**Kick-off: 10-inch FPV quadcopter**

We need a first-person-view quadcopter for a brand that sells online to pilots who fly long routes and lift cameras and survey gear. It is sold without a battery. We expect 20,000 a year.

**What it must do**
- Fly on 10-inch propellers and the customer's six-cell pack: 22.2 V, XT90 plug, 1 kg, up to 160 x 60 x 50 mm, carried on top.
- Lift up to 3 kg more, slung underneath, and hover with it in air at 45 °C. It flies in dry weather only.
- Stand 40 N of thrust from each rotor, with no motor rising more than 3 mm at that thrust, so that the controls stay crisp.
- Fit a 650 mm square with the propellers on.
- Weigh 950 g without battery if we can, and never more than 1.2 kg.
- Let the pilot set the camera by hand anywhere from level to 40° up.

**What it must accept**

Customers swap electronics, so keep to the usual interfaces: 19 mm wide camera with M2 side screws, flight boards on a 30.5 mm square, SMA video antenna.

**Returns**

Most returns in this trade are one bent arm or one dead motor. The customer must be able to change an arm with its motor using one hex key, without a soldering iron and without disturbing the other three. Pulling the battery plug by its leads must not damage the boards.

**Cost**

Shop price is about 480 dollars, so factory cost must stay under 240. Motors and electronics will take most of that. Where cost and the 950 g aim collide, cost wins.

**Making**

We have presses, mills, lathes, routers, moulding machines and a board assembly line. Suppliers nearby do castings, forgings, composites, extrusions, laser cutting, springs, finishing, motors and radio units.

# The design

**What the flying asks of the frame**

Four rotors at 40 N pull 160 N. At the 950 g aim, full throttle loads the top of the craft with 160 x 1 / 1.95 = 82 N from the battery when no load is slung. With everything aboard, the slung load pulls 160 x 3 / 4.95 = 97 N. A heavier craft accelerates less, so both figures are safe. The hardest case is an arm: 40 N upward at its end.

**Where the rotors stand**

1. *A wide rectangle, 272 mm along by 332 mm across.* The propellers sweep 526 x 586 mm and pass 18 mm apart along the craft.
   - A 272 mm square fails. At the end of a 160 mm pack, 80 mm from the centre, the discs reach to 22 mm from the centre line, and the pack is 30 mm wide on each side. The rectangle puts the discs at 52 mm.
   - A 332 mm square clears the pack, but its arms are 235 mm long instead of 215 mm. Deflection grows with the cube of the free length, by about 40%, which breaks the 3 mm limit (see 4).

2. *Four separate arms, clamped between two plates.* A one-piece cross is simpler, but one bent arm scraps the frame. Each arm has two M3 bolts from below. Its root is forked, so it slides out past the screw that holds the flight boards. One of the bolts ends in the post above the arm. A loose round post could turn with it and need a second key on top, so these four posts have knurled shanks, pressed into the middle plate. A three-pole plug on the arm breaks the motor leads, so nothing is unsoldered.

**Room for a camera that looks up**

3. *Split decks.* The bottom plate runs forward under the camera, the middle plate runs back to the tail, and they overlap only over the arms. At 40° the camera needs 10.5 mm below its pivot and 16.9 mm above: 27.4 mm. Two full-length decks would leave the 21 mm of the tail bay. Without the middle plate the nose bay is 31.5 mm high, and the lens clears the top plate by 1.3 mm.

   Two 2 mm cheeks hold the camera. It turns on one pair of M2 screws, and a second pair runs in curved slots whose ends stop it at level and at 40°. Wave washers keep the friction steady.

**Stiff arms at this price**

4. *Arms of aluminium 6061-T6, 7.5 mm thick, 21 mm wide at the root and 14 mm at the neck.* The middle plate holds each arm out to 50 mm from the centre, so the free length is 165 mm and the moment 40 x 0.165 = 6.6 N m.
   - Phenolic laminate is cheap and light, but at 8 GPa a solid arm would rise 40 x 165³ / (3 x 8,000 x 630) = 12 mm.
   - Carbon laminate would weigh 30 cm³ x 1.55 = 47 g an arm against 62 g. Thick carbon sheet costs many times as much as aluminium plate, and the brief puts cost first.
   - Solid aluminium would weigh 82 g. Four pockets in the underside, 6 mm deep, take out 20 g an arm.

   Stress is 34 MPa at the clamp. It peaks at 49 MPa at the start of the second pocket (4,740 N mm x 4.3 / 415 mm⁴), against a yield of about 275. With the 390 mm⁴ at the middle of that pocket taken for the whole length, the motor rises 2.2 mm.

5. *Clamp plates of the same alloy, 3 mm.* They carry the arms' moment. The slung load, swinging, pulls each screw of its eye with 146 N (see 10) and bends the bottom plate by 146 x 30.5 / 4 = 1,110 N mm over 17.5 mm of section: 42 MPa.

6. *Top plate of phenolic laminate, 200 x 39 x 3 mm.* It doesn't carry the arms. The battery bends it by 82 x 49 / 4 = 1,000 N mm where 19 mm of width is left: 35 MPa of about 100. Aluminium would nearly double its weight for strength that isn't needed. The cheeks are of the same laminate.

**Drive and heat**

7. *Bought 3115 outrunners, 900 rpm a volt, with 10 x 4.5 three-blade propellers directly on the bells.* Fully laden, the craft weighs about 5.2 kg and each rotor hovers at 12.7 N. If 40 N takes the motor's peak 0.62 N m, hovering takes 0.62 x 12.7 / 40 = 0.20 N m, against 0.4 rated. Unloaded speed is 900 x 22.2 = 20,000 rpm.

8. *A four-channel speed controller under the flight controller, both on soft grommets.* With all drives at rated torque it should lose about 26 W. The board, its leads and a finned sink beneath it should shed about 0.7 W/K, so it runs 37 K above the air: 82 °C on a hot day. The 70 W peak can last only seconds.

**Leads and aerials at the tail**

9. *One soft TPU moulding pressed over the two rear posts.* It carries the video antenna, leaning back 28° between the rotor discs, and the control dipole across the tail. The battery leads are tied to its tongue, so a pull on the plug ends there and not at the solder. A rigid bracket would need screws and would pass a crash on to the antenna socket.

   Motor leads are taped along the arms. The boards are joined by small plugs. The receiver's plug has five ways, so it can't enter the transmitter's four-way socket, which carries battery voltage.

**Load, ground and pack**

10. *A load eye of aluminium 6061-T6 under the middle of the bottom plate, on two M3 screws.* A makeshift lashing could drop 3 kg on someone. A load that swings down from the horizontal pulls three times as hard as one that hangs still: 3 x 97 = 291 N at full throttle. Each screw takes 146 N, 12 mm from the eye's thick middle. That is 1,750 N mm on a section of 12 x 3 mm: 97 MPa of about 275.

11. *Four TPU feet, glued into the arms' last pockets.* Without them the craft would rest on the eye, which hangs 13 mm below the plate. They reach 22 mm below the arms and leave 6 mm under the eye for a hook. Landing with the pack at seven times its weight puts 7 x 21 / 4 = 37 N on an arm, less than its rotor does.

12. *A pad of solid TPU, 120 x 34 x 3 mm, bonded to the top plate.* Without it the pack would rest on screw heads 1.65 mm high, which could pierce a cell and start a fire. The pad holds it 1.35 mm above them.

**How each piece is made, at 20,000 a year**

- Bottom and middle plates: stamped, tumbled, anodised. The volume pays for the dies. The cheek and tie slots are 2.5 mm wide to suit a punch; the two nose holes leave only 1.9 mm to the edge and are drilled.
- Arms: milled from plate, since a blanking die can't form blind pockets. The pockets make the arms left- and right-handed, two of each.
- Top plate and cheeks: routed from sheet.
- Posts, six of 21 mm and two of 31.5 mm: turned, tapped at both ends. The four over the arms are of steel, since an aluminium knurl would not cut into the aluminium plate.
- Heat sink and load eye: sawn from extrusions. The eye is drilled for its screws, and the rims of its bore are rounded so that they don't cut a sling.
- Tail mount and feet: injection-moulded, each in a two-part mould without slides.
- Battery pad: blanked from sheet.
- Boards: made on our own line.
- Bought: motors, propellers, camera, radio units, antennas, plugs, capacitor, fasteners.

**Assembly**

1. Press eight nuts and the four steel posts into the middle plate, and two nuts into the bottom plate; fit the stack screws and spacers.
2. Lay in the arms, close the bottom plate and fit the arm bolts and the load eye.
3. Fit the other posts, then motors, plugs, tape and feet.
4. Bond the heat sink to the speed controller in a jig. Tie in the capacitor, then fit both boards.
5. Fit the transmitter and receiver, then the tail mount with the antenna socket and the dipole; tie the battery leads.
6. Drop in the camera between its cheeks, close the top plate and bond the battery pad to it.
7. Fit the video antenna and battery plug, and the propellers last.

**Check against the brief**

- 650 mm square: met, 526 x 586 mm.
- Mass: the 950 g aim is missed. Motors and propellers 527 g, arms 248 g, plates and cheeks 126 g, the rest about 220 g: 1.12 kg. Wires, solder and the boards' components are not in that sum and may add 50 g, so the 1.2 kg limit isn't shown to hold: the 30 g in hand rests on that guess. A wired craft must be weighed before release, and the plates lightened if it is over. Carbon arms and clamp plates would save about 100 g and still miss the aim, which the brief ranks below cost.
- Strength at 40 N a rotor: 49 MPa of about 275 in the arm. The stress in the clamp plates and bolts has still to be worked out before release.
- 3 mm rise at 40 N: 2.2 mm for the arm, plus an estimated 0.4 mm from the clamp; to be tested.
- Lift: 160 N against 51 N of weight, if the rotors reach 40 N; to be tested.
- Hover at 45 °C: about 8 W / 0.7 = 11 K of rise; to be tested.
- Camera, level to 40°: met, by the slots' ends, with 1.3 mm of room over the lens.
- Pack on top: met, 22 mm to the discs and 3 - 1.65 = 1.35 mm above the screw heads.
- Camera, board and antenna interfaces, XT90: met, with 19 mm between the cheeks, M2 side screws, a 30.5 mm board square, an SMA socket and an XT90 plug. Full throttle draws about 4 x 62 = 250 A, which the plug, rated at 90 A and 270 A peak, takes only for seconds. A swapped camera keeps the tilt stops only if its second pair of threads is 5.5 mm above the pivot.
- Arm change: two bolts and one 2 mm key, nothing to unsolder; to be tested, since the pressed posts must hold against the threadlocker on their bolts. Moving the propeller to a new motor also takes an 8 mm spanner. So spare arms are sold with motor, propeller and foot fitted, in two kinds, since each hand of arm goes with one direction of propeller.
- Pull on the plug: the tie is rated at 80 N; to be tested on the soft mount.
- Cost: not costed, so the 240 dollar limit is unproven; suppliers' prices and our own work must be added up first. Aluminium in place of carbon, stamped plates and the single tail moulding serve it.

Weak spots, still open:
- A slack sling that snatches can pull harder than the 291 N that the load eye is sized for. The buyer must name the worst snatch, and the eye and its screws be sized for it.
- A landing at a slide can tear out a glued foot. It needs a screw through the pocket's roof.
- In a crash an aluminium arm stays bent where carbon might spring back. We must ask the buyer whether a spare arm is answer enough.
- The arms' first bending mode, estimated at 54 to 61 Hz, must be checked against rotor speed, and the rotors' idle speed set above it if the two meet in flight. Stiffer arms would bring the mode nearer to hovering speed.
- There is no fuse; the plug is the only isolator, which the buyer has yet to agree to. Nothing else ends a run above the plug's 90 A before it or the speed controller overheats, so the flight controller must be set to cut the throttle back to 90 A, after a time to be tested. That setting isn't in the model yet.
- A wide lens will see the front propellers and, tilted fully up, perhaps the top plate's edge. The view must be drawn for the widest lens that the buyer wants to offer.

design.py (build123d, millimetres) builds the pieces and their assembly, and ends with product, the parts list, where each made piece names the folder of its shop programs. Its other words: bodies: what moves as one, the first standing still; joins: how the copies of a body hold; joints: a tree, each at 0 in the pose drawn; holds_by: the pair that keeps a setting, or hand, or load; stops: copies that meet at the end of a range; cables: drawn only; order: each copy with the way it comes from, and how far; show: about six seconds of the product at work; yearly: how many are made in a year; spec: the ratings, loads, sizes and flows of such a product; drives: what moves each axis; tools: tool points with their payload; balances: it walks, flies, swims or balances. Part 1 of 2:

FILE: design.py
"""FPV quadcopter, 10-inch: the bare aircraft. The nose points to -x, the left side to -y."""

import math

from build123d import *


# Rotor axes
MOTOR_X, MOTOR_Y = 136, 166
ARM_ANGLE = math.degrees(math.atan2(MOTOR_Y, MOTOR_X))
ARM_REACH = math.hypot(MOTOR_X, MOTOR_Y)
CORNERS = {"front left": (-1, -1), "front right": (-1, 1), "rear right": (1, 1), "rear left": (1, -1)}
THRUST = 40  # newtons of one rotor at full throttle
BLADE_ANGLES = (174, 166, 103, 111)

# Screws
M3, M3_CLEAR, M3_CORE, M3_HEAD_D, M3_HEAD_H = 3, 3.2, 2.5, 5.7, 1.65
M2, M2_CLEAR, M2_HEAD_D = 2, 2.2, 3.8
WASHER_D, WASHER_T = 5, 0.5  # a wave washer, pressed down from 0.9 and drawn flat
NUT_AF, NUT_H, LOCK_NUT_H, SPACER_H = 5.5, 2.4, 4, 1.5
PRESS_NUT_D, PRESS_NUT_H, PRESS_NUT_HOLE, PRESS_NUT_SINK = 5.6, 1.5, 4.2, 1.5  # M3 broaching nut for soft sheet
PRESS_NUT_SHANK = PRESS_NUT_HOLE + 0.04  # the knurl that cuts into the hole is drawn plain

# Decks, from the floor up: the craft stands on feet under its arms
PLATE_T, ARM_T, POST_H, POST_D, POST_THREAD, FOOT_H = 3, 7.5, 21, 5, 9, 22
BOTTOM_Z = FOOT_H - PLATE_T
ARM_Z = BOTTOM_Z + PLATE_T
MIDDLE_Z = ARM_Z + ARM_T
DECK_Z = MIDDLE_Z + PLATE_T
TOP_Z = DECK_Z + POST_H
NOSE_POST_H = TOP_Z - ARM_Z
NOSE_POST, MID_POST, TAIL_POST = (-85, 14), (24.5, 15.25), (106, 13)
STACK_PITCH = 30.5  # the standard flight stack square
STACK_HOLE = (STACK_PITCH / 2, STACK_PITCH / 2)
STACK_RELIEF_D = 6.5  # room for the stack screws' heads
EAR = 4.5  # plate round a post

# Arm: u runs along it from the middle of the craft, v across
ARM_ROOT_U, ARM_ROOT_W, ARM_NECK_U, ARM_NECK_W = 45, 21, ARM_REACH - 20, 14
PAD_W, PAD_SHOULDER, PAD_CORNER, PAD_TIP = 23.5, -9, 13, 22.5
ARM_BOLT_UV, ARM_GAP, FORK_TIP_U = (43, -3), 0.15, 5.5
POCKET_U, POCKET_PITCH, POCKET_RIB, POCKET_DEPTH, POCKET_R, POCKET_WIDTHS = 56, 37, 2, 6, 3, (8, 10, 10, 9)  # lightening pockets in the underside
MOTOR_PCD, SHAFT_RELIEF_D = 19, 8  # the 3115 motor's standard face, sold as 19 x 19: four M3, 19 between opposite holes

# Arm clamp: a lobe is its y and v at the waist, its reach, its v at the tip on the waist's side and on the other, and the tip's radius
BAY_Y = 17.5
MIDDLE_LOBE, BOTTOM_LOBE = (26, 10, 50, 9, -11, 7), (22.5, 6.5, 52, 2.5, -9.5, 5)
LIP_TIP_X, LIP_CORNER_X = -90.5, -88  # the bottom plate's shallow point at the nose
PUNCH_W = 2.5  # the bottom plate's slots for the cheeks and the tie

# Load eye under the bottom plate, feet under the arms, pad under the battery
EYE_BOLT_X, EYE_L, EYE_W, EYE_T, EYE_DROP, EYE_BORE, EYE_ROUND = 20, 50, 12, 3, 13, 7, 1.5
EYE_ROOT, EYE_TIP = 8, 6.5  # half the length of its thick middle, at the base and at the bottom
HOOK_Z = BOTTOM_Z - (EYE_DROP + EYE_BORE) / 2
FOOT_D, FOOT_TIP_D, FOOT_PLUG, FOOT_CORE = 13, 11, (8.8, 5.5), (6, 24)
FOOT_U = POCKET_U + len(POCKET_WIDTHS) * POCKET_PITCH - POCKET_RIB - POCKET_WIDTHS[-1] / 2  # at the outer end of the last pocket
PACK_PAD, PACK_PAD_HOLE = (120, 34, 3), 7  # higher than the screw heads, with room round them

# Top plate
TOP_Y, NOSE_NOTCH_X, TAIL_NOTCH_X, TAIL_NOTCH_Y = 19.5, -83, 93, 8.5
NOSE_VENT = (-54.5, 18, 12)  # x, across, along
STRAP_VENTS, STRAP_VENT_Y, STRAP_VENT_SIZE = (-24, 16), 7.5, (12, 5.5)
CHEVRONS, CHEVRON_Y, CHEVRON_W, CHEVRON_SWEEP = (-13, -4.5, 42, 61, 78), 10, 5.5, 4

# Camera and cheeks
CAMERA_W = 19  # the standard micro camera width
CAMERA_X, CAMERA_Z, CAMERA_TILT, CAMERA_TILT_MAX = -67, DECK_Z + 2.85, 10, 40
CAMERA_FRONT, CAMERA_BACK, LENS_D, LENS_REACH, CAMERA_THREAD = 6, 5, 14, 18.5, 5
CHEEK_T, CHEEK_X, CHEEK_L, TAB_L, TAB_PLAY, TAB_RELIEF_R = 2, -70.5, 21, 8, 0.1, 1
CHEEK_PINCH = 0.1  # the shoulders are taller than the nose posts, so the plates clamp them
CHEEK_HOLES = [(CAMERA_X, CAMERA_Z), (-77.5, DECK_Z + 14.85), (-72, DECK_Z + 15.85)]
TILT_SCREW_R = 5.5  # a second screw each side runs in a curved slot
CHEEK_VENT = (-74, DECK_Z - 4.15, 7, 3)

# Motor, a bought 3115 outrunner; heights above the arm. Its two bearings are drawn as one plain bore
BASE_D, BASE_T, SCALLOP_R, SCALLOP_AT = 25, 4.5, 5, 13
TUBE_D, TUBE_SHOULDER_D, RECESS_D, RECESS_H, SHAFT_PLAY = 13, 15, 11, 2, 0.05
STATOR_D, STATOR_H, STATOR_Z, YOKE_D, TOOTH_W, SHOE_T, SLOT_MOUTH, TEETH = 31, 15, 9, 17, 2.4, 1, 1.6, 12
STATOR_TOP = STATOR_Z + STATOR_H
BELL_D, RING_T, RING_Z, RING_H = 37.3, 1.5, 7, 19  # the ring's wall carries half a pole's flux
RING_BORE, CAP_Z = BELL_D - 2 * RING_T, RING_Z + RING_H
POLES, MAGNET_GAP, AIR_GAP = 14, 1.4, 0.3
SEAT_D, SEAT_Z, CAP_RIM_Z, CAP_CROWN, CAP_NECK_Z = 16, 30.5, 27.2, (17.4, 28.4), 29.6
CAP_BORE, CAP_ROOF_Z, CAP_BOSS_D, CAP_BOSS_Z = 32.5, 27, 10, 25.5
WINDOWS, WINDOW_IN, WINDOW_OUT, WINDOW_TIP, WINDOW_R = 6, (9.5, 3), (14.6, 6), 16, 1.5
SERRATIONS, SERRATION_DEPTH = 6, 0.3
SHAFT_D, SHAFT_TOP, STUD_Z, COLLAR_D, RETAINER_Z = 5, 45.5, 37, 7, 0.4
LEAD_IN = 0.3

# Propeller 10 x 4.5, three blades, bought
PROP_D, PROP_PITCH, BLADES, HUB_D, HUB_H, HUB_BORE, PROP_DRAFT = 254, 114, 3, 17, 8, 5.05, 1
CAMBER, TRAILING_EDGE, SECTION_STEPS = 0.035, 0.25, 7  # the camber is a share of the chord
HUB_POCKETS, HUB_POCKET_D, HUB_POCKET_AT, HUB_POCKET_H = 6, 2.6, 5.5, 5.8
BLADE = [  # radius, chord, thickness, steepest angle, middle ahead of the radius, middle above the seat
    (5, 10.5, 3.6, 24, 0, 4), (12, 15, 3.3, 28, 0, 4.1), (20, 19, 2.9, 30, 0, 4.3), (29, 22, 2.6, 28, -0.5, 4.4), (40, 23, 2.3, 90, -0.8, 4.3), (54, 21.5, 2, 90, -0.6, 4),
    (69, 19, 1.8, 90, -0.2, 3.8), (84, 16, 1.6, 90, 0, 3.8), (99, 13, 1.4, 90, 0, 3.8), (113, 10.3, 1.2, 90, -0.4, 4.1), (PROP_D / 2, 7.5, 1, 90, -1, 4.6)]
PROP_NUT_AF, PROP_NUT_FLANGE, PROP_NUT_HEX, PROP_NUT_H = 8, (10.5, 1), 4.7, 6.2

# Stack
BOARD_T, BOARD_HOLE, BOARD_R, GROMMET_D, GROMMET_LIP = 1.6, 4, 3, 6, 2.1  # the lips are squeezed from 2.5
GROMMET_H = BOARD_T + 2 * GROMMET_LIP
STACK_Z = DECK_Z + PRESS_NUT_H + SPACER_H
ESC_L, ESC_W, ESC_Z = 43, 46, STACK_Z + GROMMET_LIP
ESC_TABS, ESC_TAB_W = (-27.5, 37), 23  # x of the ends of two tabs between the posts, for capacitor and battery leads
FC_L, FC_Z = 38, ESC_Z + GROMMET_H
BRIDGE_PITCH, PHASE_PAD_Y = 5.8, ESC_W / 2 - 1.9
PHASE_PADS = [(k + 0.5) * BRIDGE_PITCH for k in range(3)]  # x of a motor's three pads
BATTERY_PAD, CAPACITOR_PAD = (32, 6.5), (-25, 8)
BATTERY_SLOT, CAPACITOR_HOLE, PHASE_HOLE = (7, 3.4), 1.1, 1.8
SINK_L, SINK_W, SINK_H, SINK_BASE, SINK_FINS, SINK_FIN, SINK_R = 24, 38, 3.6, 2.4, 9, 1, 0.4  # under the speed controller
GAP_PAD = (SINK_L, SINK_W + 2, ESC_Z - DECK_Z - SINK_H)  # poured round the transistors, it takes their heat to the sink, insulates it and holds it on
SOCKET_L, SOCKET_H, SOCKET_PITCH, PLUG_OUT, SOCKET_INSET = 4.3, 2.9, 1, 1.5, 0.8  # JST SH
STACK_SOCKET_Y, CAMERA_SOCKET_Y, VTX_SOCKET_Y, RECEIVER_SOCKET_Y = 3.5, -7, -7.5, 7

# Units in the bays
CAPACITOR_D, CAPACITOR_L, CAPACITOR_PITCH, CAPACITOR_X = 16, 25, 7.5, -41
TIE_W, TIE_T, TIE_HEAD, TIE_SLOT = 2.5, 1, (4.7, 3.6, 5), (5, PUNCH_W)
VTX_X, VTX_L, VTX_W, VTX_PITCH, VTX_FOOT, VTX_BOARD_T, VTX_SINK_H, VTX_JACK_Y, VTX_JACK_L = 56, 36, 28, 20, 3, 1.2, 3.5, -9, 9
RECEIVER_AT, RECEIVER_SIZE = (91, 5), (18, 11, 4)
COUPLER_U, COUPLER_L, COVER_L, COUPLER_W, COUPLER_H, COUPLER_PITCH = 72.5, 16, 10.5, 21, 10.5, 6  # MR60
WRAP_U, WRAP_L, WRAP_T, PHASE_D = 109, 54, 0.3, 2.6
PLUG_AT, PLUG_LEAN, PLUG_W, PLUG_T, PLUG_L, PLUG_SHEATH, PLUG_PITCH, PLUG_PIN_D, PLUG_WELL = (123, 0, DECK_Z + 46.35), 25, 21, 10, 20, 9, 11, 4.5, 11  # XT90
PLUG_GRIP, BATTERY_LEAD_D = (3, 2, 0.8, 0.3), 5.5  # grooves, their pitch, width and depth; 10 AWG

# Tail mount and antennas
MOUNT_WALL, MOUNT_WAIST, MOUNT_FRONT, MOUNT_DRAFT = 2.2, 10, -3, 0.6  # the waist is the parting's height on the sleeves
SLEEVE_D, SLEEVE_BORE = 8, POST_D - 0.3  # at the waist; the soft sleeves stretch over the posts
STRUT_Y, STRUT_LEAN = 8.8, 3  # a strut's inner face at the waist
STRUT_ARCH = [(10, MOUNT_WAIST, 8), (16.5, 3.5, 10)]  # x from the posts, height, radius: the strut's lower edge
STRUT_KNEE, STRUT_HEEL = (9.5, 7), (0.5, 3)  # the back's corner along the shelf and its radius; where the back meets the clip
SADDLE_L, SADDLE_RISE, SADDLE_TIE = 13, 40, 10.5  # the tongue that the battery leads are tied to
MAST_AT, MAST_LEAN, SHELF_END, SMA_HOLE = (116.5, 0, DECK_Z + 16.45), 28, 7.5, 6.5
SMA_KEY_GAP, SMA_KEY_T, SMA_KEY_L = 8.2, 1.4, 8  # two ribs keep the socket's hexagon from turning
DIPOLE_AT, DIPOLE_L, DIPOLE_HUB_D, DIPOLE_STUB, DIPOLE_TILT = (130, 0, DECK_Z - 5.95), 150, 4.4, (3.4, 6), 20
DIPOLE_HUB_L, DIPOLE_BODY, DIPOLE_FEED = 31, (5.5, 18), (6.5, 7)  # diameter and length of the body between the clips, and of the feed's housing
CLIP_D, CLIP_W, CLIP_BORE, CLIP_MOUTH, CLIP_FLARE = 8.4, 3.6, 4.1, 3.7, 5  # the clips squeeze the hub, which goes in from below
SMA_D, SMA_AF, SMA_NUT_H, SMA_PLUG_Z, SMA_TOP = 6.35, 8, 2, 3, 8  # SMA, 1/4-36 UNS
MAST_D, MAST_L, HEAD_RING_Z, HEAD_Z, HEAD_D, HEAD_H = 4, 112, 117, 128, 23, 6.5

UP = (Align.CENTER, Align.CENTER, Align.MIN)
DOWN = (Align.CENTER, Align.CENTER, Align.MAX)


def turned(x, y, degrees):
    a = math.radians(degrees)
    return x * math.cos(a) - y * math.sin(a), x * math.sin(a) + y * math.cos(a)


def from_arm(u, v):
    """A point of the rear right arm, in the craft's x and y."""
    return turned(u, v, ARM_ANGLE)


def to_arm(x, y):
    return turned(x, y, -ARM_ANGLE)


def pair(x, y):
    return [(x, -y), (x, y)]


def four(x, y):
    return [(sx * x, sy * y) for sx, sy in CORNERS.values()]


def arm_width(u):
    return ARM_ROOT_W + (ARM_NECK_W - ARM_ROOT_W) * (u - ARM_ROOT_U) / (ARM_NECK_U - ARM_ROOT_U)


def outline(corners):
    """A polygon of corners (x, y, radius)."""
    with BuildSketch() as shape:
        Polygon(*[c[:2] for c in corners], align=None)
        for x, y, r in corners:
            if r:
                fillet(shape.vertices().sort_by_distance((x, y, 0))[0], r)
    return shape.sketch


def both_sides(half):
    return half + [(x, -y, r) for x, y, r in reversed(half) if y]


def lathe_section(points):
    """The half section of a round piece, from (radius, height) points."""
    with BuildSketch(Plane.XZ) as section:
        Polygon(*points, align=None)
    return section.sketch


def clamp_edge(lobe):
    """One side of the arm clamp, front to rear: the lobes over two arms and the waist between them."""
    waist_y, waist_v, reach, near_v, far_v, r = lobe
    waist_u = (waist_y - from_arm(0, waist_v)[1]) / from_arm(1, 0)[1]
    rear = [(*from_arm(waist_u, waist_v), 14), (*from_arm(reach, near_v), r), (*from_arm(reach, far_v), r)]
    return [(-x, y, r) for x, y, r in reversed(rear)] + rear


CLAMP_END_X = MID_POST[0] + 7
ARM_BOLT = from_arm(*ARM_BOLT_UV)
CHEEK_Y = (CAMERA_W + CHEEK_T) / 2
TIE_Y = (CAPACITOR_D + TIE_T) / 2
POSTS = pair(*NOSE_POST) + four(*MID_POST) + pair(*TAIL_POST)
VTX_HOLES = [(VTX_X + x, y) for x, y in four(VTX_PITCH / 2, VTX_PITCH / 2)]
MOTOR_HOLES = [turned(MOTOR_PCD / 2, 0, 45 + 90 * k) for k in range(4)]
MAST = Pos(MAST_AT) * Rot(0, MAST_LEAN, 0)
DIPOLE = Pos(DIPOLE_AT) * Rot(0, DIPOLE_TILT, 0)
TAIL_MOUNT = Pos(TAIL_POST[0], 0, DECK_Z)
SADDLE = TAIL_MOUNT * Pos(MOUNT_FRONT, 0, POST_H) * Rot(0, -SADDLE_RISE, 0)  # x runs up the leads, to the mount's front edge
SHELF, TONGUE, CLIP = [Plane(TAIL_MOUNT.inverse() * place) for place in (MAST, SADDLE, DIPOLE)]  # as they lie in the mount
CLIP_AT = (CLIP.origin.X, CLIP.origin.Z)


# Frame

def tab_slot(width=CHEEK_T + TAB_PLAY, r=TAB_RELIEF_R):
    """Its corners are relieved, so that the tab bears on flat ends."""
    length = TAB_L + TAB_PLAY
    with BuildSketch() as slot:
        Rectangle(length, width)
        with GridLocations(length - 2 * r, width, 2, 2):
            Circle(r)
    return slot.sketch


def make_top_plate():
    nose, tail = NOSE_POST[0] - EAR, TAIL_POST[0] + EAR
    edge = [(NOSE_NOTCH_X, 0, 15), (NOSE_NOTCH_X - 2.5, 8.5, 3), (nose, 10.5, 2.5), (nose, NOSE_POST[1] + EAR, 4), (-60, BAY_Y, 60), (-32, TOP_Y, 60),
            (45, TOP_Y, 100), (88, BAY_Y - 0.5, 60), (tail, TAIL_POST[1] + EAR, 4), (tail, TAIL_NOTCH_Y, 4), (TAIL_NOTCH_X, TAIL_NOTCH_Y, 6)]
    with BuildPart() as plate:
        extrude(outline(both_sides(edge)), PLATE_T, dir=(0, 0, 1))
        with BuildSketch():
            with Locations((NOSE_VENT[0], 0)):
                SlotOverall(*NOSE_VENT[1:], rotation=90)
            with Locations(*[p for x in STRAP_VENTS for p in pair(x, STRAP_VENT_Y)]):
                SlotOverall(*STRAP_VENT_SIZE)
            with Locations(*pair(CHEEK_X, CHEEK_Y)):
                add(tab_slot())
            with Locations(*POSTS):
                Circle(M3_CLEAR / 2)
        extrude(amount=PLATE_T, mode=Mode.SUBTRACT)
        for x in CHEVRONS:
            half = [(x, 0, 4), (x + CHEVRON_SWEEP, CHEVRON_Y, 1.8), (x + CHEVRON_SWEEP + CHEVRON_W, CHEVRON_Y, 1.8), (x + CHEVRON_W, 0, 4)]
            extrude(outline(both_sides(half)), PLATE_T, dir=(0, 0, 1), mode=Mode.SUBTRACT)
    return plate.part


def make_bottom_plate():
    edge = [(LIP_TIP_X, 0, 5), (LIP_CORNER_X, BAY_Y, 3), (-CLAMP_END_X, BAY_Y, 4), *clamp_edge(BOTTOM_LOBE), (CLAMP_END_X, BAY_Y, 10), (CLAMP_END_X - 2, 0, 30)]
    with BuildPart() as plate:
        extrude(outline(both_sides(edge)), PLATE_T, dir=(0, 0, 1))
        with BuildSketch():
            with Locations(*pair(*NOSE_POST), *four(*MID_POST), *four(*ARM_BOLT)):
                Circle(M3_CLEAR / 2)
            with Locations(*four(*STACK_HOLE)):
                Circle(STACK_RELIEF_D / 2)
            with Locations(*pair(CHEEK_X, CHEEK_Y + (CHEEK_T + TAB_PLAY - PUNCH_W) / 2)):
                add(tab_slot(PUNCH_W, PUNCH_W / 2))  # the outer flanks locate the cheeks, which the camera holds apart
            with Locations(*pair(CAPACITOR_X, TIE_Y)):
                SlotOverall(*TIE_SLOT)
            with Locations((CHEEK_X, 0)):
                SlotOverall(22, 9)  # lightening slot
            with Locations((CAPACITOR_X, 0)):
                SlotOverall(20, 4)  # lightening slot
            RectangleRounded(16, 16, 4)  # lightening hole
            with Locations((-EYE_BOLT_X, 0), (EYE_BOLT_X, 0)):
                Circle(PRESS_NUT_HOLE / 2)
        extrude(amount=PLATE_T, mode=Mode.SUBTRACT)
    return plate.part


def make_middle_plate():
    tail, notch = TAIL_POST[0] + EAR, CAPACITOR_D / 2 + 1.5
    edge = [(-ESC_L / 2, notch, 5), (2 - CLAMP_END_X, notch, 3), (-CLAMP_END_X, BAY_Y, 10), *clamp_edge(MIDDLE_LOBE), (CLAMP_END_X, BAY_Y, 5), (tail, BAY_Y, 4)]
    with BuildPart() as plate:
        extrude(outline(both_sides(edge)), PLATE_T, dir=(0, 0, 1))
        with BuildSketch():
            with Locations(*pair(*TAIL_POST), *VTX_HOLES):
                Circle(M3_CLEAR / 2)
            with Locations(*four(*STACK_HOLE), *four(*ARM_BOLT), *four(*MID_POST)):
                Circle(PRESS_NUT_HOLE / 2)
            with Locations((VTX_X, 0)):
                SlotOverall(24, 9)  # air to the transmitter
            with Locations((RECEIVER_AT[0], -8)):
                SlotOverall(20, 9)
        extrude(amount=PLATE_T, mode=Mode.SUBTRACT)
    return plate.part


def make_arm():
    """Front left and rear right. Its forked root passes a stack screw's head, so it draws out once its two bolts are off."""
    root_x, root_y = MID_POST
    blade = [(ARM_ROOT_U, ARM_ROOT_W / 2, 20), (ARM_NECK_U, ARM_NECK_W / 2, 10), (ARM_REACH + PAD_SHOULDER, PAD_W / 2, 4), (ARM_REACH + PAD_CORNER, PAD_W / 2 - 0.5, 5), (ARM_REACH + PAD_TIP, 0, 5)]
    (u, v), r = to_arm(*STACK_HOLE), STACK_RELIEF_D / 2
    fork = [(*from_arm(FORK_TIP_U, v - r), 1), (*from_arm(u + r, v - r), r - 0.25), (*from_arm(u + r, v + r), r - 0.25), (*from_arm(FORK_TIP_U, v + r), 1), (ARM_GAP, 7, 1.5)]
    root = [(root_x + 6, root_y + 2.5, 8), (root_x + 4.5, root_y - 4, 3), (12, ARM_GAP, 3), *fork, (ARM_GAP, 15.5, 4)]
    with BuildPart() as arm:
        extrude(outline(both_sides(blade) + [(*to_arm(x, y), r) for x, y, r in root]), ARM_T, dir=(0, 0, 1))
        with BuildSketch():
            with Locations(ARM_BOLT_UV, to_arm(*MID_POST), *[(ARM_REACH + u, v) for u, v in MOTOR_HOLES]):
                Circle(M3_CLEAR / 2)
            with Locations((ARM_REACH, 0)):
                Circle(SHAFT_RELIEF_D / 2)
        extrude(amount=ARM_T, mode=Mode.SUBTRACT)
        with BuildSketch():
            for k, width in enumerate(POCKET_WIDTHS):
                with Locations((POCKET_U + k * POCKET_PITCH, 0)):
                    RectangleRounded(POCKET_PITCH - POCKET_RIB, width, POCKET_R, align=(Align.MIN, Align.CENTER))
        extrude(amount=POCKET_DEPTH, mode=Mode.SUBTRACT)
    return arm.part


def make_mirrored_arm():
    """Front right and rear left."""
    with BuildPart() as arm:
        add(make_arm())
        mirror(about=Plane.XZ, mode=Mode.REPLACE)
    return arm.part


def tilt_slot():
    """Its ends stop the camera level and at its steepest."""
    play = math.degrees((M2_CLEAR - M2) / 2 / TILT_SCREW_R)
    with BuildSketch() as slot:
        SlotArc(Edge.make_circle(TILT_SCREW_R, start_angle=90 - CAMERA_TILT_MAX + play, end_angle=90 - play), M2_CLEAR)
    return slot.sketch


def make_camera_cheek():
    """Drawn flat: x along the craft from the middle of its tabs, y up from the bottom plate."""
    half, tab, high = CHEEK_L / 2, TAB_L / 2, NOSE_POST_H
    with BuildPart() as cheek:
        with BuildSketch():
            with Locations((0, high / 2)):
                RectangleRounded(2 * half, high + CHEEK_PINCH, 1.5)
                RectangleRounded(2 * tab, high + 2 * PLATE_T, 0.5)
            with Locations(*[(s * (tab + TAB_RELIEF_R), y) for s in (-1, 1) for y in (-CHEEK_PINCH / 2, high + CHEEK_PINCH / 2)]):
                Circle(TAB_RELIEF_R, mode=Mode.SUBTRACT)  # lets the shoulders seat
            with Locations(*[(x - CHEEK_X, z - ARM_Z) for x, z in CHEEK_HOLES]):
                Circle(M2_CLEAR / 2, mode=Mode.SUBTRACT)
            with Locations((CAMERA_X - CHEEK_X, CAMERA_Z - ARM_Z)):
                add(tilt_slot(), mode=Mode.SUBTRACT)
            with Locations((CHEEK_VENT[0] - CHEEK_X, CHEEK_VENT[1] - ARM_Z)):
                SlotOverall(*CHEEK_VENT[2:], mode=Mode.SUBTRACT)
        extrude(amount=CHEEK_T)
    return cheek.part


def make_post(length=POST_H):
    with BuildPart() as post:
        Cylinder(POST_D / 2, length, align=UP)
        chamfer(post.edges().filter_by(GeomType.CIRCLE), LEAD_IN)
        Cylinder(M3_CORE / 2, length, align=UP, mode=Mode.SUBTRACT)
        with Locations((0, 0, 0), (0, 0, length - POST_THREAD)):
            Cylinder(M3 / 2, POST_THREAD, align=UP, mode=Mode.SUBTRACT)
    return post.part


def make_nose_post():
    return make_post(NOSE_POST_H)


def make_arm_post():
    """Its knurled shank is pressed into the middle plate, so that it does not turn with the bolt below it."""
    with BuildPart() as post:
        Cylinder(POST_D / 2, POST_H, align=UP)
        chamfer(post.edges().group_by(Axis.Z)[-1], LEAD_IN)
        Cylinder(PRESS_NUT_D / 2, PRESS_NUT_H, align=UP)
        Cylinder(PRESS_NUT_SHANK / 2, PRESS_NUT_SINK, align=DOWN)
        Cylinder(M3_CORE / 2, POST_H, align=UP, mode=Mode.SUBTRACT)
        with Locations((0, 0, -PRESS_NUT_SINK)):
            Cylinder(M3 / 2, PRESS_NUT_SINK + POST_THREAD, align=UP, mode=Mode.SUBTRACT)
        with Locations((0, 0, POST_H - POST_THREAD)):
            Cylinder(M3 / 2, POST_THREAD, align=UP, mode=Mode.SUBTRACT)
    return post.part


def make_load_eye():
    """Hangs under the bottom plate; the hook goes through it across the craft."""
    half = [(EYE_L / 2, 0, 0), (EYE_L / 2, -EYE_T, 1), (EYE_ROOT, -EYE_T, 2), (EYE_TIP, -EYE_DROP, 5)]
    with BuildPart() as eye:
        with BuildSketch(Plane.XZ.offset(-EYE_W / 2)):
            add(outline(half + [(-x, z, r) for x, z, r in reversed(half)]))
            with Locations((0, -EYE_DROP / 2)):
                Circle(EYE_BORE / 2, mode=Mode.SUBTRACT)
        extrude(amount=EYE_W)
        fillet([e for e in eye.edges().filter_by(GeomType.CIRCLE) if abs(e.radius - EYE_BORE / 2) < 0.01], EYE_ROUND)  # spares the sling
        with BuildSketch():
            with Locations((-EYE_BOLT_X, 0), (EYE_BOLT_X, 0)):
                Circle(M3_CLEAR / 2)
        extrude(amount=-EYE_T, mode=Mode.SUBTRACT)
    return eye.part


def make_foot():
    """Its plug is glued into an arm's last pocket; origin on the arm's underside."""
    (plug_d, plug_h), (core_d, core_h) = FOOT_PLUG, FOOT_CORE
    with BuildPart() as foot:
        Cone(FOOT_TIP_D / 2, FOOT_D / 2, FOOT_H, align=DOWN)
        Cone(plug_d / 2, plug_d / 2 - 0.1, plug_h, align=UP)
        with Locations((0, 0, -FOOT_H)):
            Cone(core_d / 2, core_d / 2 - 0.5, core_h, align=UP, mode=Mode.SUBTRACT)
    return foot.part


def make_pack_pad():
    """Keeps the battery off the screw heads; the strap's vents go through it."""
    length, width, thick = PACK_PAD
    with BuildPart() as pad:
        with BuildSketch():
            RectangleRounded(length, width, 4)
            with Locations(*[p for x in STRAP_VENTS for p in pair(x, STRAP_VENT_Y)]):
                SlotOverall(*STRAP_VENT_SIZE, mode=Mode.SUBTRACT)
            with Locations(*four(*MID_POST)):
                Circle(PACK_PAD_HOLE / 2, mode=Mode.SUBTRACT)
        extrude(amount=thick)
    return pad.part


def side_point(plane, along, above):
    """A point of the shelf or the tongue, in the mount's x and z."""
    spot = plane.from_local_coords((along, 0, above))
    return spot.X, spot.Z


def strut_profile():
    """Seen from the side: from the sleeve under the shelf, and down in an arch to the clip."""
    (x, z), (knee, r) = CLIP_AT, STRUT_KNEE
    ridge = side_point(SHELF, (SHELF.origin.Z - POST_H) / math.sin(math.radians(MAST_LEAN)), 0)
    foot = MOUNT_FRONT - (POST_H - MOUNT_WAIST) * math.tan(math.radians(MOUNT_DRAFT))
    with BuildSketch() as profile:
        add(outline([(foot, MOUNT_WAIST, 0), *STRUT_ARCH, (x - CLIP_D / 2, z, 0), (x + STRUT_HEEL[0], z + STRUT_HEEL[1], 0), (*side_point(SHELF, knee, 0), r), (*ridge, 0), (MOUNT_FRONT, POST_H, 0)]))
        with Locations(CLIP_AT):
            Circle(CLIP_D / 2)
    return profile.sketch


def clip_opening():
    bore, throat, lip = CLIP_BORE / 2, CLIP_MOUTH / 2, CLIP_FLARE / 2
    with BuildSketch() as opening:
        with Locations(CLIP_AT):
            Circle(bore)
            Polygon((-throat, 0), (-throat, -0.8 * bore), (-lip, -CLIP_D / 2), (lip, -CLIP_D / 2), (throat, -0.8 * bore), (throat, 0), align=None)
    return opening.sketch


def across_struts(side_view, outside):
    """A side view, extruded between two faces that lean like the struts and lie so far outside their inner faces."""
    reach, half = 2 * POST_H, STRUT_Y + outside
    lean = reach * math.tan(math.radians(STRUT_LEAN))
    with BuildPart() as slab:
        with BuildSketch(Plane.XZ):
            add(side_view)
        extrude(amount=reach, both=True)
        with BuildSketch(Plane.YZ):
            with Locations((0, MOUNT_WAIST)):
                Polygon((-half - lean, -reach), (half + lean, -reach), (half - lean, reach), (lean - half, reach), align=None)
        extrude(amount=2 * reach, both=True, mode=Mode.INTERSECT)
    return slab.part


def waisted(d, draft):
    """A sleeve or its bore: d across at the waist, with draft to both ends."""
    r, slope = d / 2, math.tan(math.radians(draft))
    with BuildPart() as barrel:
        revolve(lathe_section([(0, 0), (r - MOUNT_WAIST * slope, 0), (r, MOUNT_WAIST), (r - (POST_H - MOUNT_WAIST) * slope, POST_H), (0, POST_H)]), Axis.Z)
    return barrel.part


def make_tail_mount():
    """Grips the rear posts; carries the video antenna's socket on a sloping shelf, the dipole on two arched struts and the battery leads on a tongue.
    Origin on the middle plate, between the posts."""
    sleeves, under, far, key = pair(0, TAIL_POST[1]), POST_H - MOUNT_WALL, 2 * POST_H, SMA_KEY_L / 2
    bend = side_point(SHELF, (side_point(SHELF, 0, -MOUNT_WALL)[1] - under) / math.sin(math.radians(MAST_LEAN)), -MOUNT_WALL)
    with BuildSketch() as hollow:
        Polygon((-far, -POST_H), (far, -POST_H), (far, POST_H), side_point(SHELF, SHELF_END, MOUNT_WALL), side_point(SHELF, SHELF_END, -MOUNT_WALL), bend, (-far, under), align=None)
    with BuildSketch() as ring:
        with Locations(CLIP_AT):
            Circle(CLIP_D / 2)
    with BuildPart() as mount:
        add(across_struts(strut_profile(), MOUNT_WALL))
        add(across_struts(ring.sketch, CLIP_W))
        add(across_struts(hollow.sketch, 0), mode=Mode.SUBTRACT)
        with Locations(*sleeves):
            add(waisted(SLEEVE_D, MOUNT_DRAFT))
            add(waisted(SLEEVE_BORE, -MOUNT_DRAFT), mode=Mode.SUBTRACT)
            Cone(POST_D / 2 + LEAD_IN, POST_D / 2 - LEAD_IN, 4 * LEAD_IN, align=UP, mode=Mode.SUBTRACT)
        with BuildSketch(TONGUE):
            Rectangle(SADDLE_L + MOUNT_WALL, 2 * BATTERY_LEAD_D, align=(Align.MAX, Align.CENTER))
        extrude(amount=-MOUNT_WALL)
        split(bisect_by=Plane.YZ.offset(side_point(TONGUE, -SADDLE_L, 0)[0]))  # an upright tip, for the gate
        with BuildSketch(*[Plane.XZ.offset(y) for y in (SMA_KEY_GAP / 2, -SMA_KEY_GAP / 2 - SMA_KEY_T)]):
            Polygon(*[side_point(SHELF, s, -MOUNT_WALL - h) for s, h in ((-key - SMA_NUT_H, 0), (1 - key, SMA_NUT_H), (key, SMA_NUT_H), (key, 0))], align=None)
        extrude(amount=SMA_KEY_T)
        with BuildSketch(SHELF):
            Circle(SMA_HOLE / 2)
        extrude(amount=-MOUNT_WALL, mode=Mode.SUBTRACT)
        with BuildSketch(Plane.XZ):
            add(clip_opening())
        extrude(amount=far, both=True, mode=Mode.SUBTRACT)
    return mount.part


# Motor: every part is drawn at its height above the arm

def make_motor_base():
    recess, bore, c = RECESS_D / 2, (SHAFT_D + SHAFT_PLAY) / 2, LEAD_IN
    section = [(recess, 0), (BASE_D / 2 - c, 0), (BASE_D / 2, c), (BASE_D / 2, BASE_T - 1), (BASE_D / 2 - 1, BASE_T), (TUBE_SHOULDER_D / 2, BASE_T), (TUBE_SHOULDER_D / 2, STATOR_Z),
               (TUBE_D / 2, STATOR_Z), (TUBE_D / 2, STATOR_TOP), (bore, STATOR_TOP), (bore, RECESS_H), (recess, RECESS_H)]
    with BuildPart() as base:
        revolve(lathe_section(section), Axis.Z)
        with BuildSketch():
            with PolarLocations(SCALLOP_AT, 4):
                Circle(SCALLOP_R)  # air inlets; the leads leave by one
            with Locations(*MOTOR_HOLES):
                Circle(M3 / 2)
        extrude(amount=BASE_T, mode=Mode.SUBTRACT)
    return base.part


def make_stator_core():
    with BuildPart() as core:
        with BuildSketch(Plane.XY.offset(STATOR_Z)):
            Circle(STATOR_D / 2)
            Circle(STATOR_D / 2 - SHOE_T, mode=Mode.SUBTRACT)
            with PolarLocations(STATOR_D / 2, TEETH, 180 / TEETH):
                Rectangle(4 * SHOE_T, SLOT_MOUTH, mode=Mode.SUBTRACT)
            Circle(YOKE_D / 2)
            with PolarLocations((STATOR_D + YOKE_D - 2 * SHOE_T) / 4, TEETH):
                Rectangle((STATOR_D - YOKE_D) / 2, TOOTH_W)
            Circle(TUBE_D / 2, mode=Mode.SUBTRACT)
        extrude(amount=STATOR_H)
    return core.part


def make_stator_winding():
    middle = STATOR_Z + STATOR_H / 2
    with BuildPart() as coil:
        for r, wide, turns in ((YOKE_D / 2 + 0.3, 4.3, 1.3), (STATOR_D / 2 - SHOE_T - 0.5, 6.9, 2.3)):
            with BuildSketch(Plane.YZ.offset(r)):
                with Locations((0, middle)):
                    RectangleRounded(wide, STATOR_H + 2 * turns, 0.4 * wide)
        loft()
        with Locations((0, 0, middle)):
            Box(STATOR_D, TOOTH_W, STATOR_H, mode=Mode.SUBTRACT)
    with BuildPart() as winding:
        with PolarLocations(0, TEETH):
            add(coil.part)
        with BuildSketch(Plane.XY.offset(STATOR_Z - 1.2)):  # the wires that link the coils
            Circle(12.5)
            Circle(11.5, mode=Mode.SUBTRACT)
        extrude(amount=0.8)
    return winding.part


def make_ring(bore, outside, high):
    with BuildPart() as ring:
        Cylinder(outside / 2, high, align=UP)
        Cylinder(bore / 2, high, align=UP, mode=Mode.SUBTRACT)
    return ring.part


def make_flux_ring():
    """The steel ring with its magnets."""
    with BuildPart() as ring:
        with BuildSketch(Plane.XY.offset(STATOR_Z)):
            Circle(RING_BORE / 2)
            Circle(STATOR_D / 2 + AIR_GAP, mode=Mode.SUBTRACT)
            with PolarLocations(RING_BORE / 2, POLES):
                Rectangle(RING_BORE - STATOR_D, MAGNET_GAP, mode=Mode.SUBTRACT)
        extrude(amount=STATOR_H)
        with Locations((0, 0, RING_Z)):
            add(make_ring(RING_BORE, BELL_D, RING_H))
    return ring.part


def cap_window():
    return outline(both_sides([(*WINDOW_IN, WINDOW_R), (*WINDOW_OUT, WINDOW_R), (WINDOW_TIP, 0, 12)]))


def make_bell_cap():
    bore, spigot = SHAFT_D / 2, RING_BORE / 2
    section = [(bore, CAP_BOSS_Z), (CAP_BOSS_D / 2, CAP_BOSS_Z), (CAP_BOSS_D / 2, CAP_ROOF_Z), (CAP_BORE / 2, CAP_ROOF_Z), (CAP_BORE / 2, STATOR_TOP), (spigot, STATOR_TOP),
               (spigot, CAP_Z), (BELL_D / 2, CAP_Z), (BELL_D / 2, CAP_RIM_Z), CAP_CROWN, (SEAT_D / 2, CAP_NECK_Z), (SEAT_D / 2, SEAT_Z), (bore, SEAT_Z)]
    with BuildPart() as cap:
        revolve(lathe_section(section), Axis.Z)
        with BuildSketch(Plane.XY.offset(CAP_Z)):
            with PolarLocations(0, WINDOWS):
                add(cap_window())
        extrude(amount=SEAT_Z - CAP_Z, mode=Mode.SUBTRACT)
        for k in range(SERRATIONS):  # grooves that bite into the propeller's hub
            with BuildSketch(Plane.XZ.rotated((0, 0, k * 180 / SERRATIONS))):
                Polygon((0, SEAT_Z - SERRATION_DEPTH), (1, SEAT_Z + 1 - SERRATION_DEPTH), (-1, SEAT_Z + 1 - SERRATION_DEPTH), align=None)
            extrude(amount=SEAT_D / 2 + 1, both=True, mode=Mode.SUBTRACT)
    return cap.part


def make_motor_shaft():
    """With the washer and screw that keep it in the base."""
    r, collar = SHAFT_D / 2, COLLAR_D / 2
    section = [(0, RETAINER_Z), (collar, RETAINER_Z), (collar, RECESS_H), (r, RECESS_H), (r, STATOR_TOP), (collar, STATOR_TOP), (collar, CAP_BOSS_Z), (r, CAP_BOSS_Z),
               (r, SHAFT_TOP - 0.5), (r - 0.5, SHAFT_TOP), (0, SHAFT_TOP)]
    with BuildPart() as shaft:
        revolve(lathe_section(section), Axis.Z)
        with Locations(Pos(0, 0, RETAINER_Z) * Rot(180, 0, 0)):
            add(make_button_screw(5))
    return shaft.part


# Propeller

def blade_section(row, hand):
    """A cambered NACA four-digit aerofoil: round nose, thin trailing edge. hand 1 turns anticlockwise, seen from above."""
    r, chord, thick, steepest, ahead, high = row
    angle, points = min(math.degrees(math.atan(PROP_PITCH / (2 * math.pi * r))), steepest), []
    for k in range(-SECTION_STEPS, SECTION_STEPS + 1):
        s = (k / SECTION_STEPS) ** 2
        half = 5 * thick * (0.2969 * math.sqrt(s) - 0.126 * s - 0.3516 * s ** 2 + 0.2843 * s ** 3 - 0.1036 * s ** 4) + s ** 2 * TRAILING_EDGE / 2
        y, z = turned(chord * (0.5 - s), 4 * CAMBER * chord * s * (1 - s) + math.copysign(half, k), angle)
        points.append(Vector(hand * (ahead + y), high + z))
    with BuildSketch(Plane.YZ.offset(r)) as section:
        with BuildLine():
            add(Edge.make_spline(points, parameters=list(range(len(points)))))
            Line(points[-1], points[0])
        make_face()
    return section.sketch


def make_propeller(hand=1):
    with BuildPart() as blade:
        loft([blade_section(row, hand) for row in BLADE])
    with BuildPart() as propeller:
        Cone(HUB_D / 2, HUB_D / 2 - HUB_H * math.tan(math.radians(PROP_DRAFT / 2)), HUB_H, align=UP)
        with PolarLocations(0, BLADES):
            add(blade.part)
        Cylinder(HUB_BORE / 2, HUB_H, align=UP, mode=Mode.SUBTRACT)
        with PolarLocations(HUB_POCKET_AT, HUB_POCKETS):
            Cone(HUB_POCKET_D / 2, HUB_POCKET_D / 2 - HUB_POCKET_H * math.tan(math.radians(PROP_DRAFT)), HUB_POCKET_H, align=UP, mode=Mode.SUBTRACT)
    return propeller.part


def make_propeller_cw():
    return make_propeller(-1)


def make_propeller_nut():
    with BuildPart() as nut:
        Cylinder(PROP_NUT_FLANGE[0] / 2, PROP_NUT_FLANGE[1], align=UP)
        with BuildSketch():
            RegularPolygon(PROP_NUT_AF / 2, 6, major_radius=False)
        extrude(amount=PROP_NUT_HEX)
        Cylinder(PROP_NUT_AF / 2 - 0.25, PROP_NUT_H, align=UP)
        fillet(nut.edges().group_by(Axis.Z)[-1], 0.6)
        Cylinder(SHAFT_D / 2, PROP_NUT_H, align=UP, mode=Mode.SUBTRACT)
    return nut.part


# Boards and what hangs on them

def make_board(edge):
    with BuildPart() as board:
        extrude(outline(both_sides(edge)), BOARD_T, dir=(0, 0, 1))
        with Locations(*four(*STACK_HOLE)):
            Hole(BOARD_HOLE / 2)
    return board.part


def speed_controller_blank():
    (front, rear), x, y, tab = ESC_TABS, ESC_L / 2, ESC_W / 2, ESC_TAB_W / 2
    return make_board([(front, tab, 1), (-x, tab, 1), (-x, y, BOARD_R), (x, y, BOARD_R), (x, tab, 1), (rear, tab, 1)])


def make_speed_controller():
    with BuildPart() as board:
        add(speed_controller_blank())
        with BuildSketch():
            with Locations(*pair(*BATTERY_PAD)):
                SlotOverall(*BATTERY_SLOT)
            with Locations(*pair(*CAPACITOR_PAD)):
                Circle(CAPACITOR_HOLE / 2)
            with Locations(*[p for x in PHASE_PADS for p in four(x, PHASE_PAD_Y)]):
                Circle(PHASE_HOLE / 2)
        extrude(amount=BOARD_T, mode=Mode.SUBTRACT)
    return board.part


def make_flight_controller():
    return make_board([(-FC_L / 2, FC_L / 2, BOARD_R), (FC_L / 2, FC_L / 2, BOARD_R)])


def sink_section():
    """Corners (x, z, radius) of the profile: the base lies under the gap pad, and the fins stand on the middle plate."""
    pitch, root, corners = (SINK_L - SINK_FIN) / (SINK_FINS - 1), SINK_H - SINK_BASE, []
    for k in range(SINK_FINS):
        x = k * pitch - SINK_L / 2
        corners += [(x, root), (x, 0), (x + SINK_FIN, 0), (x + SINK_FIN, root)]
    return [(x, z, SINK_R) for x, z in (*corners[1:-1], (SINK_L / 2, SINK_H), (-SINK_L / 2, SINK_H))]


def make_heat_sink():
    with BuildPart() as sink:
        with BuildSketch(Plane.XZ):
            add(outline(sink_section()))
        extrude(amount=SINK_W / 2, both=True)
    return sink.part


def make_gap_pad():
    with BuildPart() as pad:
        Box(*GAP_PAD, align=UP)
    return pad.part


def make_grommet():
    with BuildPart() as grommet:
        with Locations((0, 0, 0), (0, 0, GROMMET_LIP + BOARD_T)):
            Cylinder(GROMMET_D / 2, GROMMET_LIP, align=UP)
        Cylinder(BOARD_HOLE / 2, GROMMET_H, align=UP)
        Cylinder(M3 / 2, GROMMET_H, align=UP, mode=Mode.SUBTRACT)
    return grommet.part


def make_connector(ways):
    """A JST SH side-entry socket with its keyed plug in it; the mouth is at x = 0 and faces +x."""
    with BuildPart() as connector:
        Box(SOCKET_L, (ways + 2) * SOCKET_PITCH, SOCKET_H, align=(Align.MAX, Align.CENTER, Align.MIN))
        with Locations((0, 0, SOCKET_H / 2)):
            Box(PLUG_OUT, (ways + 1) * SOCKET_PITCH, 2, align=(Align.MIN, Align.CENTER, Align.CENTER))
        with BuildSketch(Plane.YZ):
            with Locations((0, SOCKET_H / 2)), GridLocations(SOCKET_PITCH, 0, ways, 1):
                Rectangle(0.8, 1)
        extrude(amount=PLUG_OUT, mode=Mode.SUBTRACT)
    return connector.part


def make_capacitor():
    """Along z, its leads at the top."""
    with BuildPart() as can:
        Cylinder(CAPACITOR_D / 2, CAPACITOR_L)
        fillet(can.edges().filter_by(GeomType.CIRCLE), 1)
        with Locations((0, 0, CAPACITOR_L / 2 - 3)):
            Torus(CAPACITOR_D / 2 + 0.4, 0.9, mode=Mode.SUBTRACT)  # the crimp that holds the bung
    return can.part


def make_cable_tie():
    """Round the capacitor and under the bottom plate; origin on the capacitor's axis."""
    r, under = CAPACITOR_D / 2, CAPACITOR_D / 2 + PLATE_T
    with BuildPart() as tie:
        with BuildSketch(Plane.YZ):
            for grow, mode in ((TIE_T, Mode.ADD), (0, Mode.SUBTRACT)):
                Circle(r + grow, mode=mode)
                Rectangle(2 * (r + grow), under + grow, align=(Align.CENTER, Align.MAX), mode=mode)
        extrude(amount=TIE_W / 2, both=True)
        with Locations((0, r, -3)):
            Box(*TIE_HEAD, align=(Align.CENTER, Align.MIN, Align.CENTER))
    return tie.part


def make_lead_tie():
    """Round both battery leads and the tail mount's tongue; origin on the tongue, x along the leads."""
    d, under = BATTERY_LEAD_D, MOUNT_WALL
    with BuildPart() as tie:
        with BuildSketch(Plane.YZ):
            for grow, mode in ((TIE_T, Mode.ADD), (0, Mode.SUBTRACT)):
                add(outline([(-d - grow, -under - grow, grow), (d + grow, -under - grow, grow), (d + grow, d + grow, d / 2 + grow), (-d - grow, d + grow, d / 2 + grow)]), mode=mode)
        extrude(amount=TIE_W / 2, both=True)
        with Locations((0, d, 0)):
            Box(*TIE_HEAD, align=(Align.CENTER, Align.MIN, Align.CENTER))
    return tie.part


def make_camera():
    """Looks along -x; origin on its pivot."""
    with BuildPart() as camera:
        with BuildSketch(Plane.YZ.offset(-CAMERA_FRONT)):
            RectangleRounded(CAMERA_W, CAMERA_W, 2)
        extrude(amount=CAMERA_FRONT + CAMERA_BACK)
        for d, start, end in ((LENS_D + 1, CAMERA_FRONT, CAMERA_FRONT + 3), (LENS_D - 2, CAMERA_FRONT, LENS_REACH), (LENS_D, LENS_REACH - 5, LENS_REACH)):
            with BuildSketch(Plane.YZ.offset(-end)):
                Circle(d / 2)
            extrude(amount=end - start)
        chamfer(camera.edges().group_by(Axis.X)[0], 0.6)
        with BuildSketch(Plane.YZ.offset(-LENS_REACH)):
            Circle(LENS_D / 2 - 2.5)
        extrude(amount=2, mode=Mode.SUBTRACT)
        with BuildSketch(Plane.XZ.offset(CAMERA_W / 2 - CAMERA_THREAD), Plane.XZ.offset(-CAMERA_W / 2)):
            with Locations((0, 0), (0, TILT_SCREW_R)):
                Circle(M2 / 2)
        extrude(amount=CAMERA_THREAD, mode=Mode.SUBTRACT)
    return camera.part


def make_camera_lens():
    r = LENS_D / 2 - 2.5
    with BuildPart() as lens:
        with BuildSketch():
            with BuildLine():
                Polyline((0.2 - LENS_REACH, 0), (2 - LENS_REACH, 0), (2 - LENS_REACH, r), (1.4 - LENS_REACH, r))
                TangentArc((0.2 - LENS_REACH, 0), (1.4 - LENS_REACH, r), tangent=(0, 1))
            make_face()
        revolve(axis=Axis.X)
    return lens.part


def make_video_transmitter():
    with BuildPart() as unit:
        with BuildSketch(Plane.XY.offset(VTX_FOOT)):
            RectangleRounded(VTX_L, VTX_W, 2)
        extrude(amount=VTX_BOARD_T)
        with GridLocations(VTX_PITCH, VTX_PITCH, 2, 2):
            Cylinder(2.5, VTX_FOOT, align=UP)
            Cylinder(M3 / 2, VTX_FOOT + VTX_BOARD_T, align=UP, mode=Mode.SUBTRACT)
    return unit.part


def make_transmitter_sink():
    with BuildPart() as sink:
        with BuildSketch(Plane.XY.offset(VTX_FOOT + VTX_BOARD_T)):
            RectangleRounded(VTX_L - 7, VTX_W, 2)
        extrude(amount=VTX_SINK_H)
        with Locations((0, 0, VTX_FOOT + VTX_BOARD_T + VTX_SINK_H)), GridLocations(0, 3, 1, 8):
            Box(VTX_L, 1.6, VTX_SINK_H / 2, align=DOWN, mode=Mode.SUBTRACT)
    return sink.part


def make_transmitter_jack():
    """MMCX socket with the pigtail's plug in it, at the board's rear edge."""
    with BuildPart() as jack:
        with Locations((VTX_L / 2 - 1.5, VTX_JACK_Y, VTX_FOOT + VTX_BOARD_T)):
            Box(3, 4, 4, align=UP)
        with BuildSketch(Plane.YZ.offset(VTX_L / 2)):
            with Locations((VTX_JACK_Y, VTX_FOOT + VTX_BOARD_T + 2)):
                Circle(1.8)
        extrude(amount=VTX_JACK_L)
    return jack.part


def make_receiver():
    with BuildPart() as unit:
        Box(*RECEIVER_SIZE, align=UP)
        fillet(unit.edges().filter_by(Axis.X), 1.2)
    return unit.part


def make_lead_coupler():
    """The mated halves of a three-pole plug, along x."""
    with BuildPart() as coupler:
        with BuildSketch(Plane.YZ):
            RectangleRounded(COUPLER_W, COUPLER_H, 4)
        extrude(amount=COUPLER_L / 2, both=True)
        chamfer(coupler.faces().filter_by(Axis.X).edges(), LEAD_IN)  # the seams to the sheaths
    return coupler.part


def make_coupler_sheath():
    with BuildPart() as sheath:
        with BuildSketch(Plane.YZ.offset(COUPLER_L / 2)):
            RectangleRounded(COUPLER_W - 0.6, COUPLER_H - 0.6, 3.7)
        extrude(amount=COVER_L)
        fillet(sheath.edges().group_by(Axis.X)[-1], 1.2)
        with BuildSketch(Plane.YZ.offset(COUPLER_L / 2)):
            with GridLocations(COUPLER_PITCH, 0, 3, 1):
                Circle(PHASE_D / 2 + 0.5)
        extrude(amount=COVER_L, mode=Mode.SUBTRACT)
    return sheath.part


def wrap_section(u, grow):
    half, leads = arm_width(u) / 2 + grow, 1.5 * PHASE_D + 0.3 + grow
    top = ARM_T + PHASE_D + 0.2 + grow
    with BuildSketch(Plane.YZ.offset(u)) as section:
        Polygon((-half, -grow), (half, -grow), (half, ARM_T + grow), (leads, top), (-leads, top), (-half, ARM_T + grow), align=None)
    return section.sketch

def make_lead_wrap():
    """Tape round an arm and its three leads, in the arm's coordinates."""
    with BuildPart() as wrap:
        loft([wrap_section(u, WRAP_T) for u in (WRAP_U, WRAP_U + WRAP_L)])
        loft([wrap_section(u, 0) for u in (WRAP_U, WRAP_U + WRAP_L)], mode=Mode.SUBTRACT)
    return wrap.part


def plug_section(shrink, z):
    """The XT90's keyed outline: two corners cut off on the minus side."""
    t, w, key = PLUG_T / 2 - shrink, PLUG_W / 2 - shrink, 2.6
    return Pos(0, 0, z) * outline([(-t, -w, 1), (t, -w, 1), (t, w - key, 1), (t - key, w, 1), (key - t, w, 1), (-t, w - key, 1)])


def make_battery_plug():
    top, (grooves, pitch, wide, deep) = PLUG_SHEATH + PLUG_L, PLUG_GRIP
    with BuildPart() as plug:
        extrude(plug_section(0, PLUG_SHEATH), PLUG_L, dir=(0, 0, 1))
        extrude(plug_section(1, 0), PLUG_SHEATH, dir=(0, 0, 1))
        extrude(plug_section(0.9, top), PLUG_WELL, dir=(0, 0, -1), mode=Mode.SUBTRACT)
        with Locations(*[(side * PLUG_T / 2, 0, PLUG_SHEATH + (k + 1) * pitch) for side in (-1, 1) for k in range(grooves)]):
            Box(2 * deep, PLUG_PITCH, wide, mode=Mode.SUBTRACT)  # finger grip
        with GridLocations(0, PLUG_PITCH, 1, 2):
            Cylinder(BATTERY_LEAD_D / 2 + 0.1, PLUG_SHEATH, align=UP, mode=Mode.SUBTRACT)
        with Locations((0, 0, top - PLUG_WELL)), GridLocations(0, PLUG_PITCH, 1, 2):
            Cylinder(PLUG_PIN_D / 2, PLUG_WELL - 1, align=UP)  # the pins
    return plug.part


# Antennas: z runs up the mast from the tail mount's shelf

def make_antenna_socket():
    with BuildPart() as socket:
        with BuildSketch(Plane.XY.offset(-MOUNT_WALL)):
            RegularPolygon(SMA_AF / 2, 6, major_radius=False)
        extrude(amount=-SMA_NUT_H)
        with Locations((0, 0, -MOUNT_WALL)):
            Cylinder(SMA_D / 2, MOUNT_WALL + SMA_TOP, align=UP)
            Cylinder(1.8, 6, align=DOWN)
    return socket.part


def make_socket_nut():
    with BuildPart() as nut:
        with BuildSketch():
            RegularPolygon(SMA_AF / 2, 6, major_radius=False, rotation=30)
            Circle(SMA_D / 2, mode=Mode.SUBTRACT)
        extrude(amount=SMA_NUT_H)
    return nut.part


def make_antenna_plug():
    with BuildPart() as plug:
        with BuildSketch(Plane.XY.offset(SMA_PLUG_Z)):
            RegularPolygon(SMA_AF / 2, 6, major_radius=False)
        extrude(amount=6.5)
        with Locations((0, 0, SMA_PLUG_Z)):
            Cylinder(3.6, 8.5, align=UP)
            Cylinder(SMA_D / 2, SMA_TOP - SMA_PLUG_Z, align=UP, mode=Mode.SUBTRACT)
    return plug.part


def make_antenna_mast():
    foot, r = SMA_PLUG_Z + 8.5, MAST_D / 2
    with BuildPart() as mast:
        revolve(lathe_section([(0, foot), (r + 0.7, foot), (r + 0.7, foot + 16), (r, foot + 19), (r, MAST_L), (0, MAST_L)]), Axis.Z)
    return mast.part


def make_antenna_feed():
    """The bare feed line and the ground plate under the head."""
    with BuildPart() as feed:
        revolve(lathe_section([(0, MAST_L), (1.1, MAST_L), (1.1, HEAD_Z - 2), (HEAD_D / 2 - 1.5, HEAD_Z - 2), (HEAD_D / 2 - 0.5, HEAD_Z), (0, HEAD_Z)]), Axis.Z)
    return feed.part


def make_antenna_choke():
    with BuildPart() as choke:
        revolve(lathe_section([(1.1, HEAD_RING_Z), (6.3, HEAD_RING_Z - 0.6), (6.3, HEAD_RING_Z + 0.8), (3.5, HEAD_RING_Z + 2.2), (1.1, HEAD_RING_Z + 2.2)]), Axis.Z)
    return choke.part


def make_antenna_head():
    with BuildPart() as head:
        with Locations((0, 0, HEAD_Z)):
            Cylinder(HEAD_D / 2, HEAD_H, align=UP)
        fillet(head.edges().group_by(Axis.Z)[-1], 2.5)
    return head.part


def make_control_antenna():
    """A dipole along y; its feed leaves toward -x."""
    with BuildPart() as dipole:
        Cylinder(0.8, DIPOLE_L, rotation=(90, 0, 0))
        for d, length in ((DIPOLE_HUB_D, DIPOLE_HUB_L), DIPOLE_BODY, DIPOLE_FEED):
            Cylinder(d / 2, length, rotation=(90, 0, 0))
        with Locations(*pair(0, DIPOLE_L / 2 - 6)):
            Cylinder(1.4, 12, rotation=(90, 0, 0))
        with BuildSketch(Plane.YZ):
            Circle(DIPOLE_STUB[0] / 2)
        extrude(amount=-DIPOLE_STUB[1])
    return dipole.part


# Fasteners

def make_button_screw(length):
    """ISO 7380 M3."""
    with BuildPart() as screw:
        with BuildSketch(Plane.XZ):
            with BuildLine():
                Polyline((1.3, M3_HEAD_H), (0, M3_HEAD_H), (0, -length), (M3 / 2 - 0.35, -length), (M3 / 2, 0.35 - length), (M3 / 2, 0), (M3_HEAD_D / 2, 0), (M3_HEAD_D / 2, 0.25))
                RadiusArc((M3_HEAD_D / 2, 0.25), (1.3, M3_HEAD_H), -3)
            make_face()
        revolve(axis=Axis.Z)
        with BuildSketch(Plane.XY.offset(M3_HEAD_H)):
            RegularPolygon(1, 6, major_radius=False)
        extrude(amount=-1.1, mode=Mode.SUBTRACT)
    return screw.part


def make_camera_screw():
    """ISO 4762 M2 x 6."""
    with BuildPart() as screw:
        Cylinder(M2_HEAD_D / 2, M2, align=UP)
        chamfer(screw.edges().group_by(Axis.Z)[-1], 0.2)
        Cylinder(M2 / 2, 6, align=DOWN)
        with BuildSketch(Plane.XY.offset(M2)):
            RegularPolygon(0.75, 6, major_radius=False)
        extrude(amount=-1.1, mode=Mode.SUBTRACT)
    return screw.part


def make_camera_washer():
    return make_ring(M2_CLEAR, WASHER_D, WASHER_T)


def make_stack_spacer():
    return make_ring(M3_CLEAR, GROMMET_D, SPACER_H)


def make_lock_nut():
    """ISO 10511 M3."""
    with BuildPart() as nut:
        with BuildSketch():
            RegularPolygon(NUT_AF / 2, 6, major_radius=False)
        extrude(amount=NUT_H)
        Cylinder(NUT_AF / 2 - 0.15, LOCK_NUT_H, align=UP)
        fillet(nut.edges().group_by(Axis.Z)[-1], 0.4)
        Hole(M3 / 2)
    return nut.part


def make_press_nut():
    with BuildPart() as nut:
        Cylinder(PRESS_NUT_D / 2, PRESS_NUT_H, align=UP)
        Cylinder(PRESS_NUT_SHANK / 2, PRESS_NUT_SINK, align=DOWN)
        Hole(M3 / 2)
    return nut.part


# Places
FLIP = Rot(180, 0, 0)
HEADINGS = [math.degrees(math.atan2(y, x)) for x, y in four(MOTOR_X, MOTOR_Y)]
ARMS = [Pos(0, 0, ARM_Z) * Rot(0, 0, a) for a in HEADINGS]
MOTORS = [arm * Pos(ARM_REACH, 0, ARM_T) for arm in ARMS]
COUPLERS = [arm * Pos(COUPLER_U, 0, ARM_T + COUPLER_H / 2) for arm in ARMS]
PROPELLERS = [Pos(x, y, MIDDLE_Z + SEAT_Z) * Rot(0, 0, a) for (x, y), a in zip(four(MOTOR_X, MOTOR_Y), BLADE_ANGLES)]
CAMERA = Pos(CAMERA_X, 0, CAMERA_Z) * Rot(0, CAMERA_TILT, 0)
CAMERA_FIXINGS = [CAMERA * Pos(0, 0, z) * Rot(a, 0, 0) * Pos(0, 0, CAMERA_W / 2 + CHEEK_T) for a in (90, -90) for z in (0, TILT_SCREW_R)]
PLUG = Pos(PLUG_AT) * Rot(0, PLUG_LEAN, 0)
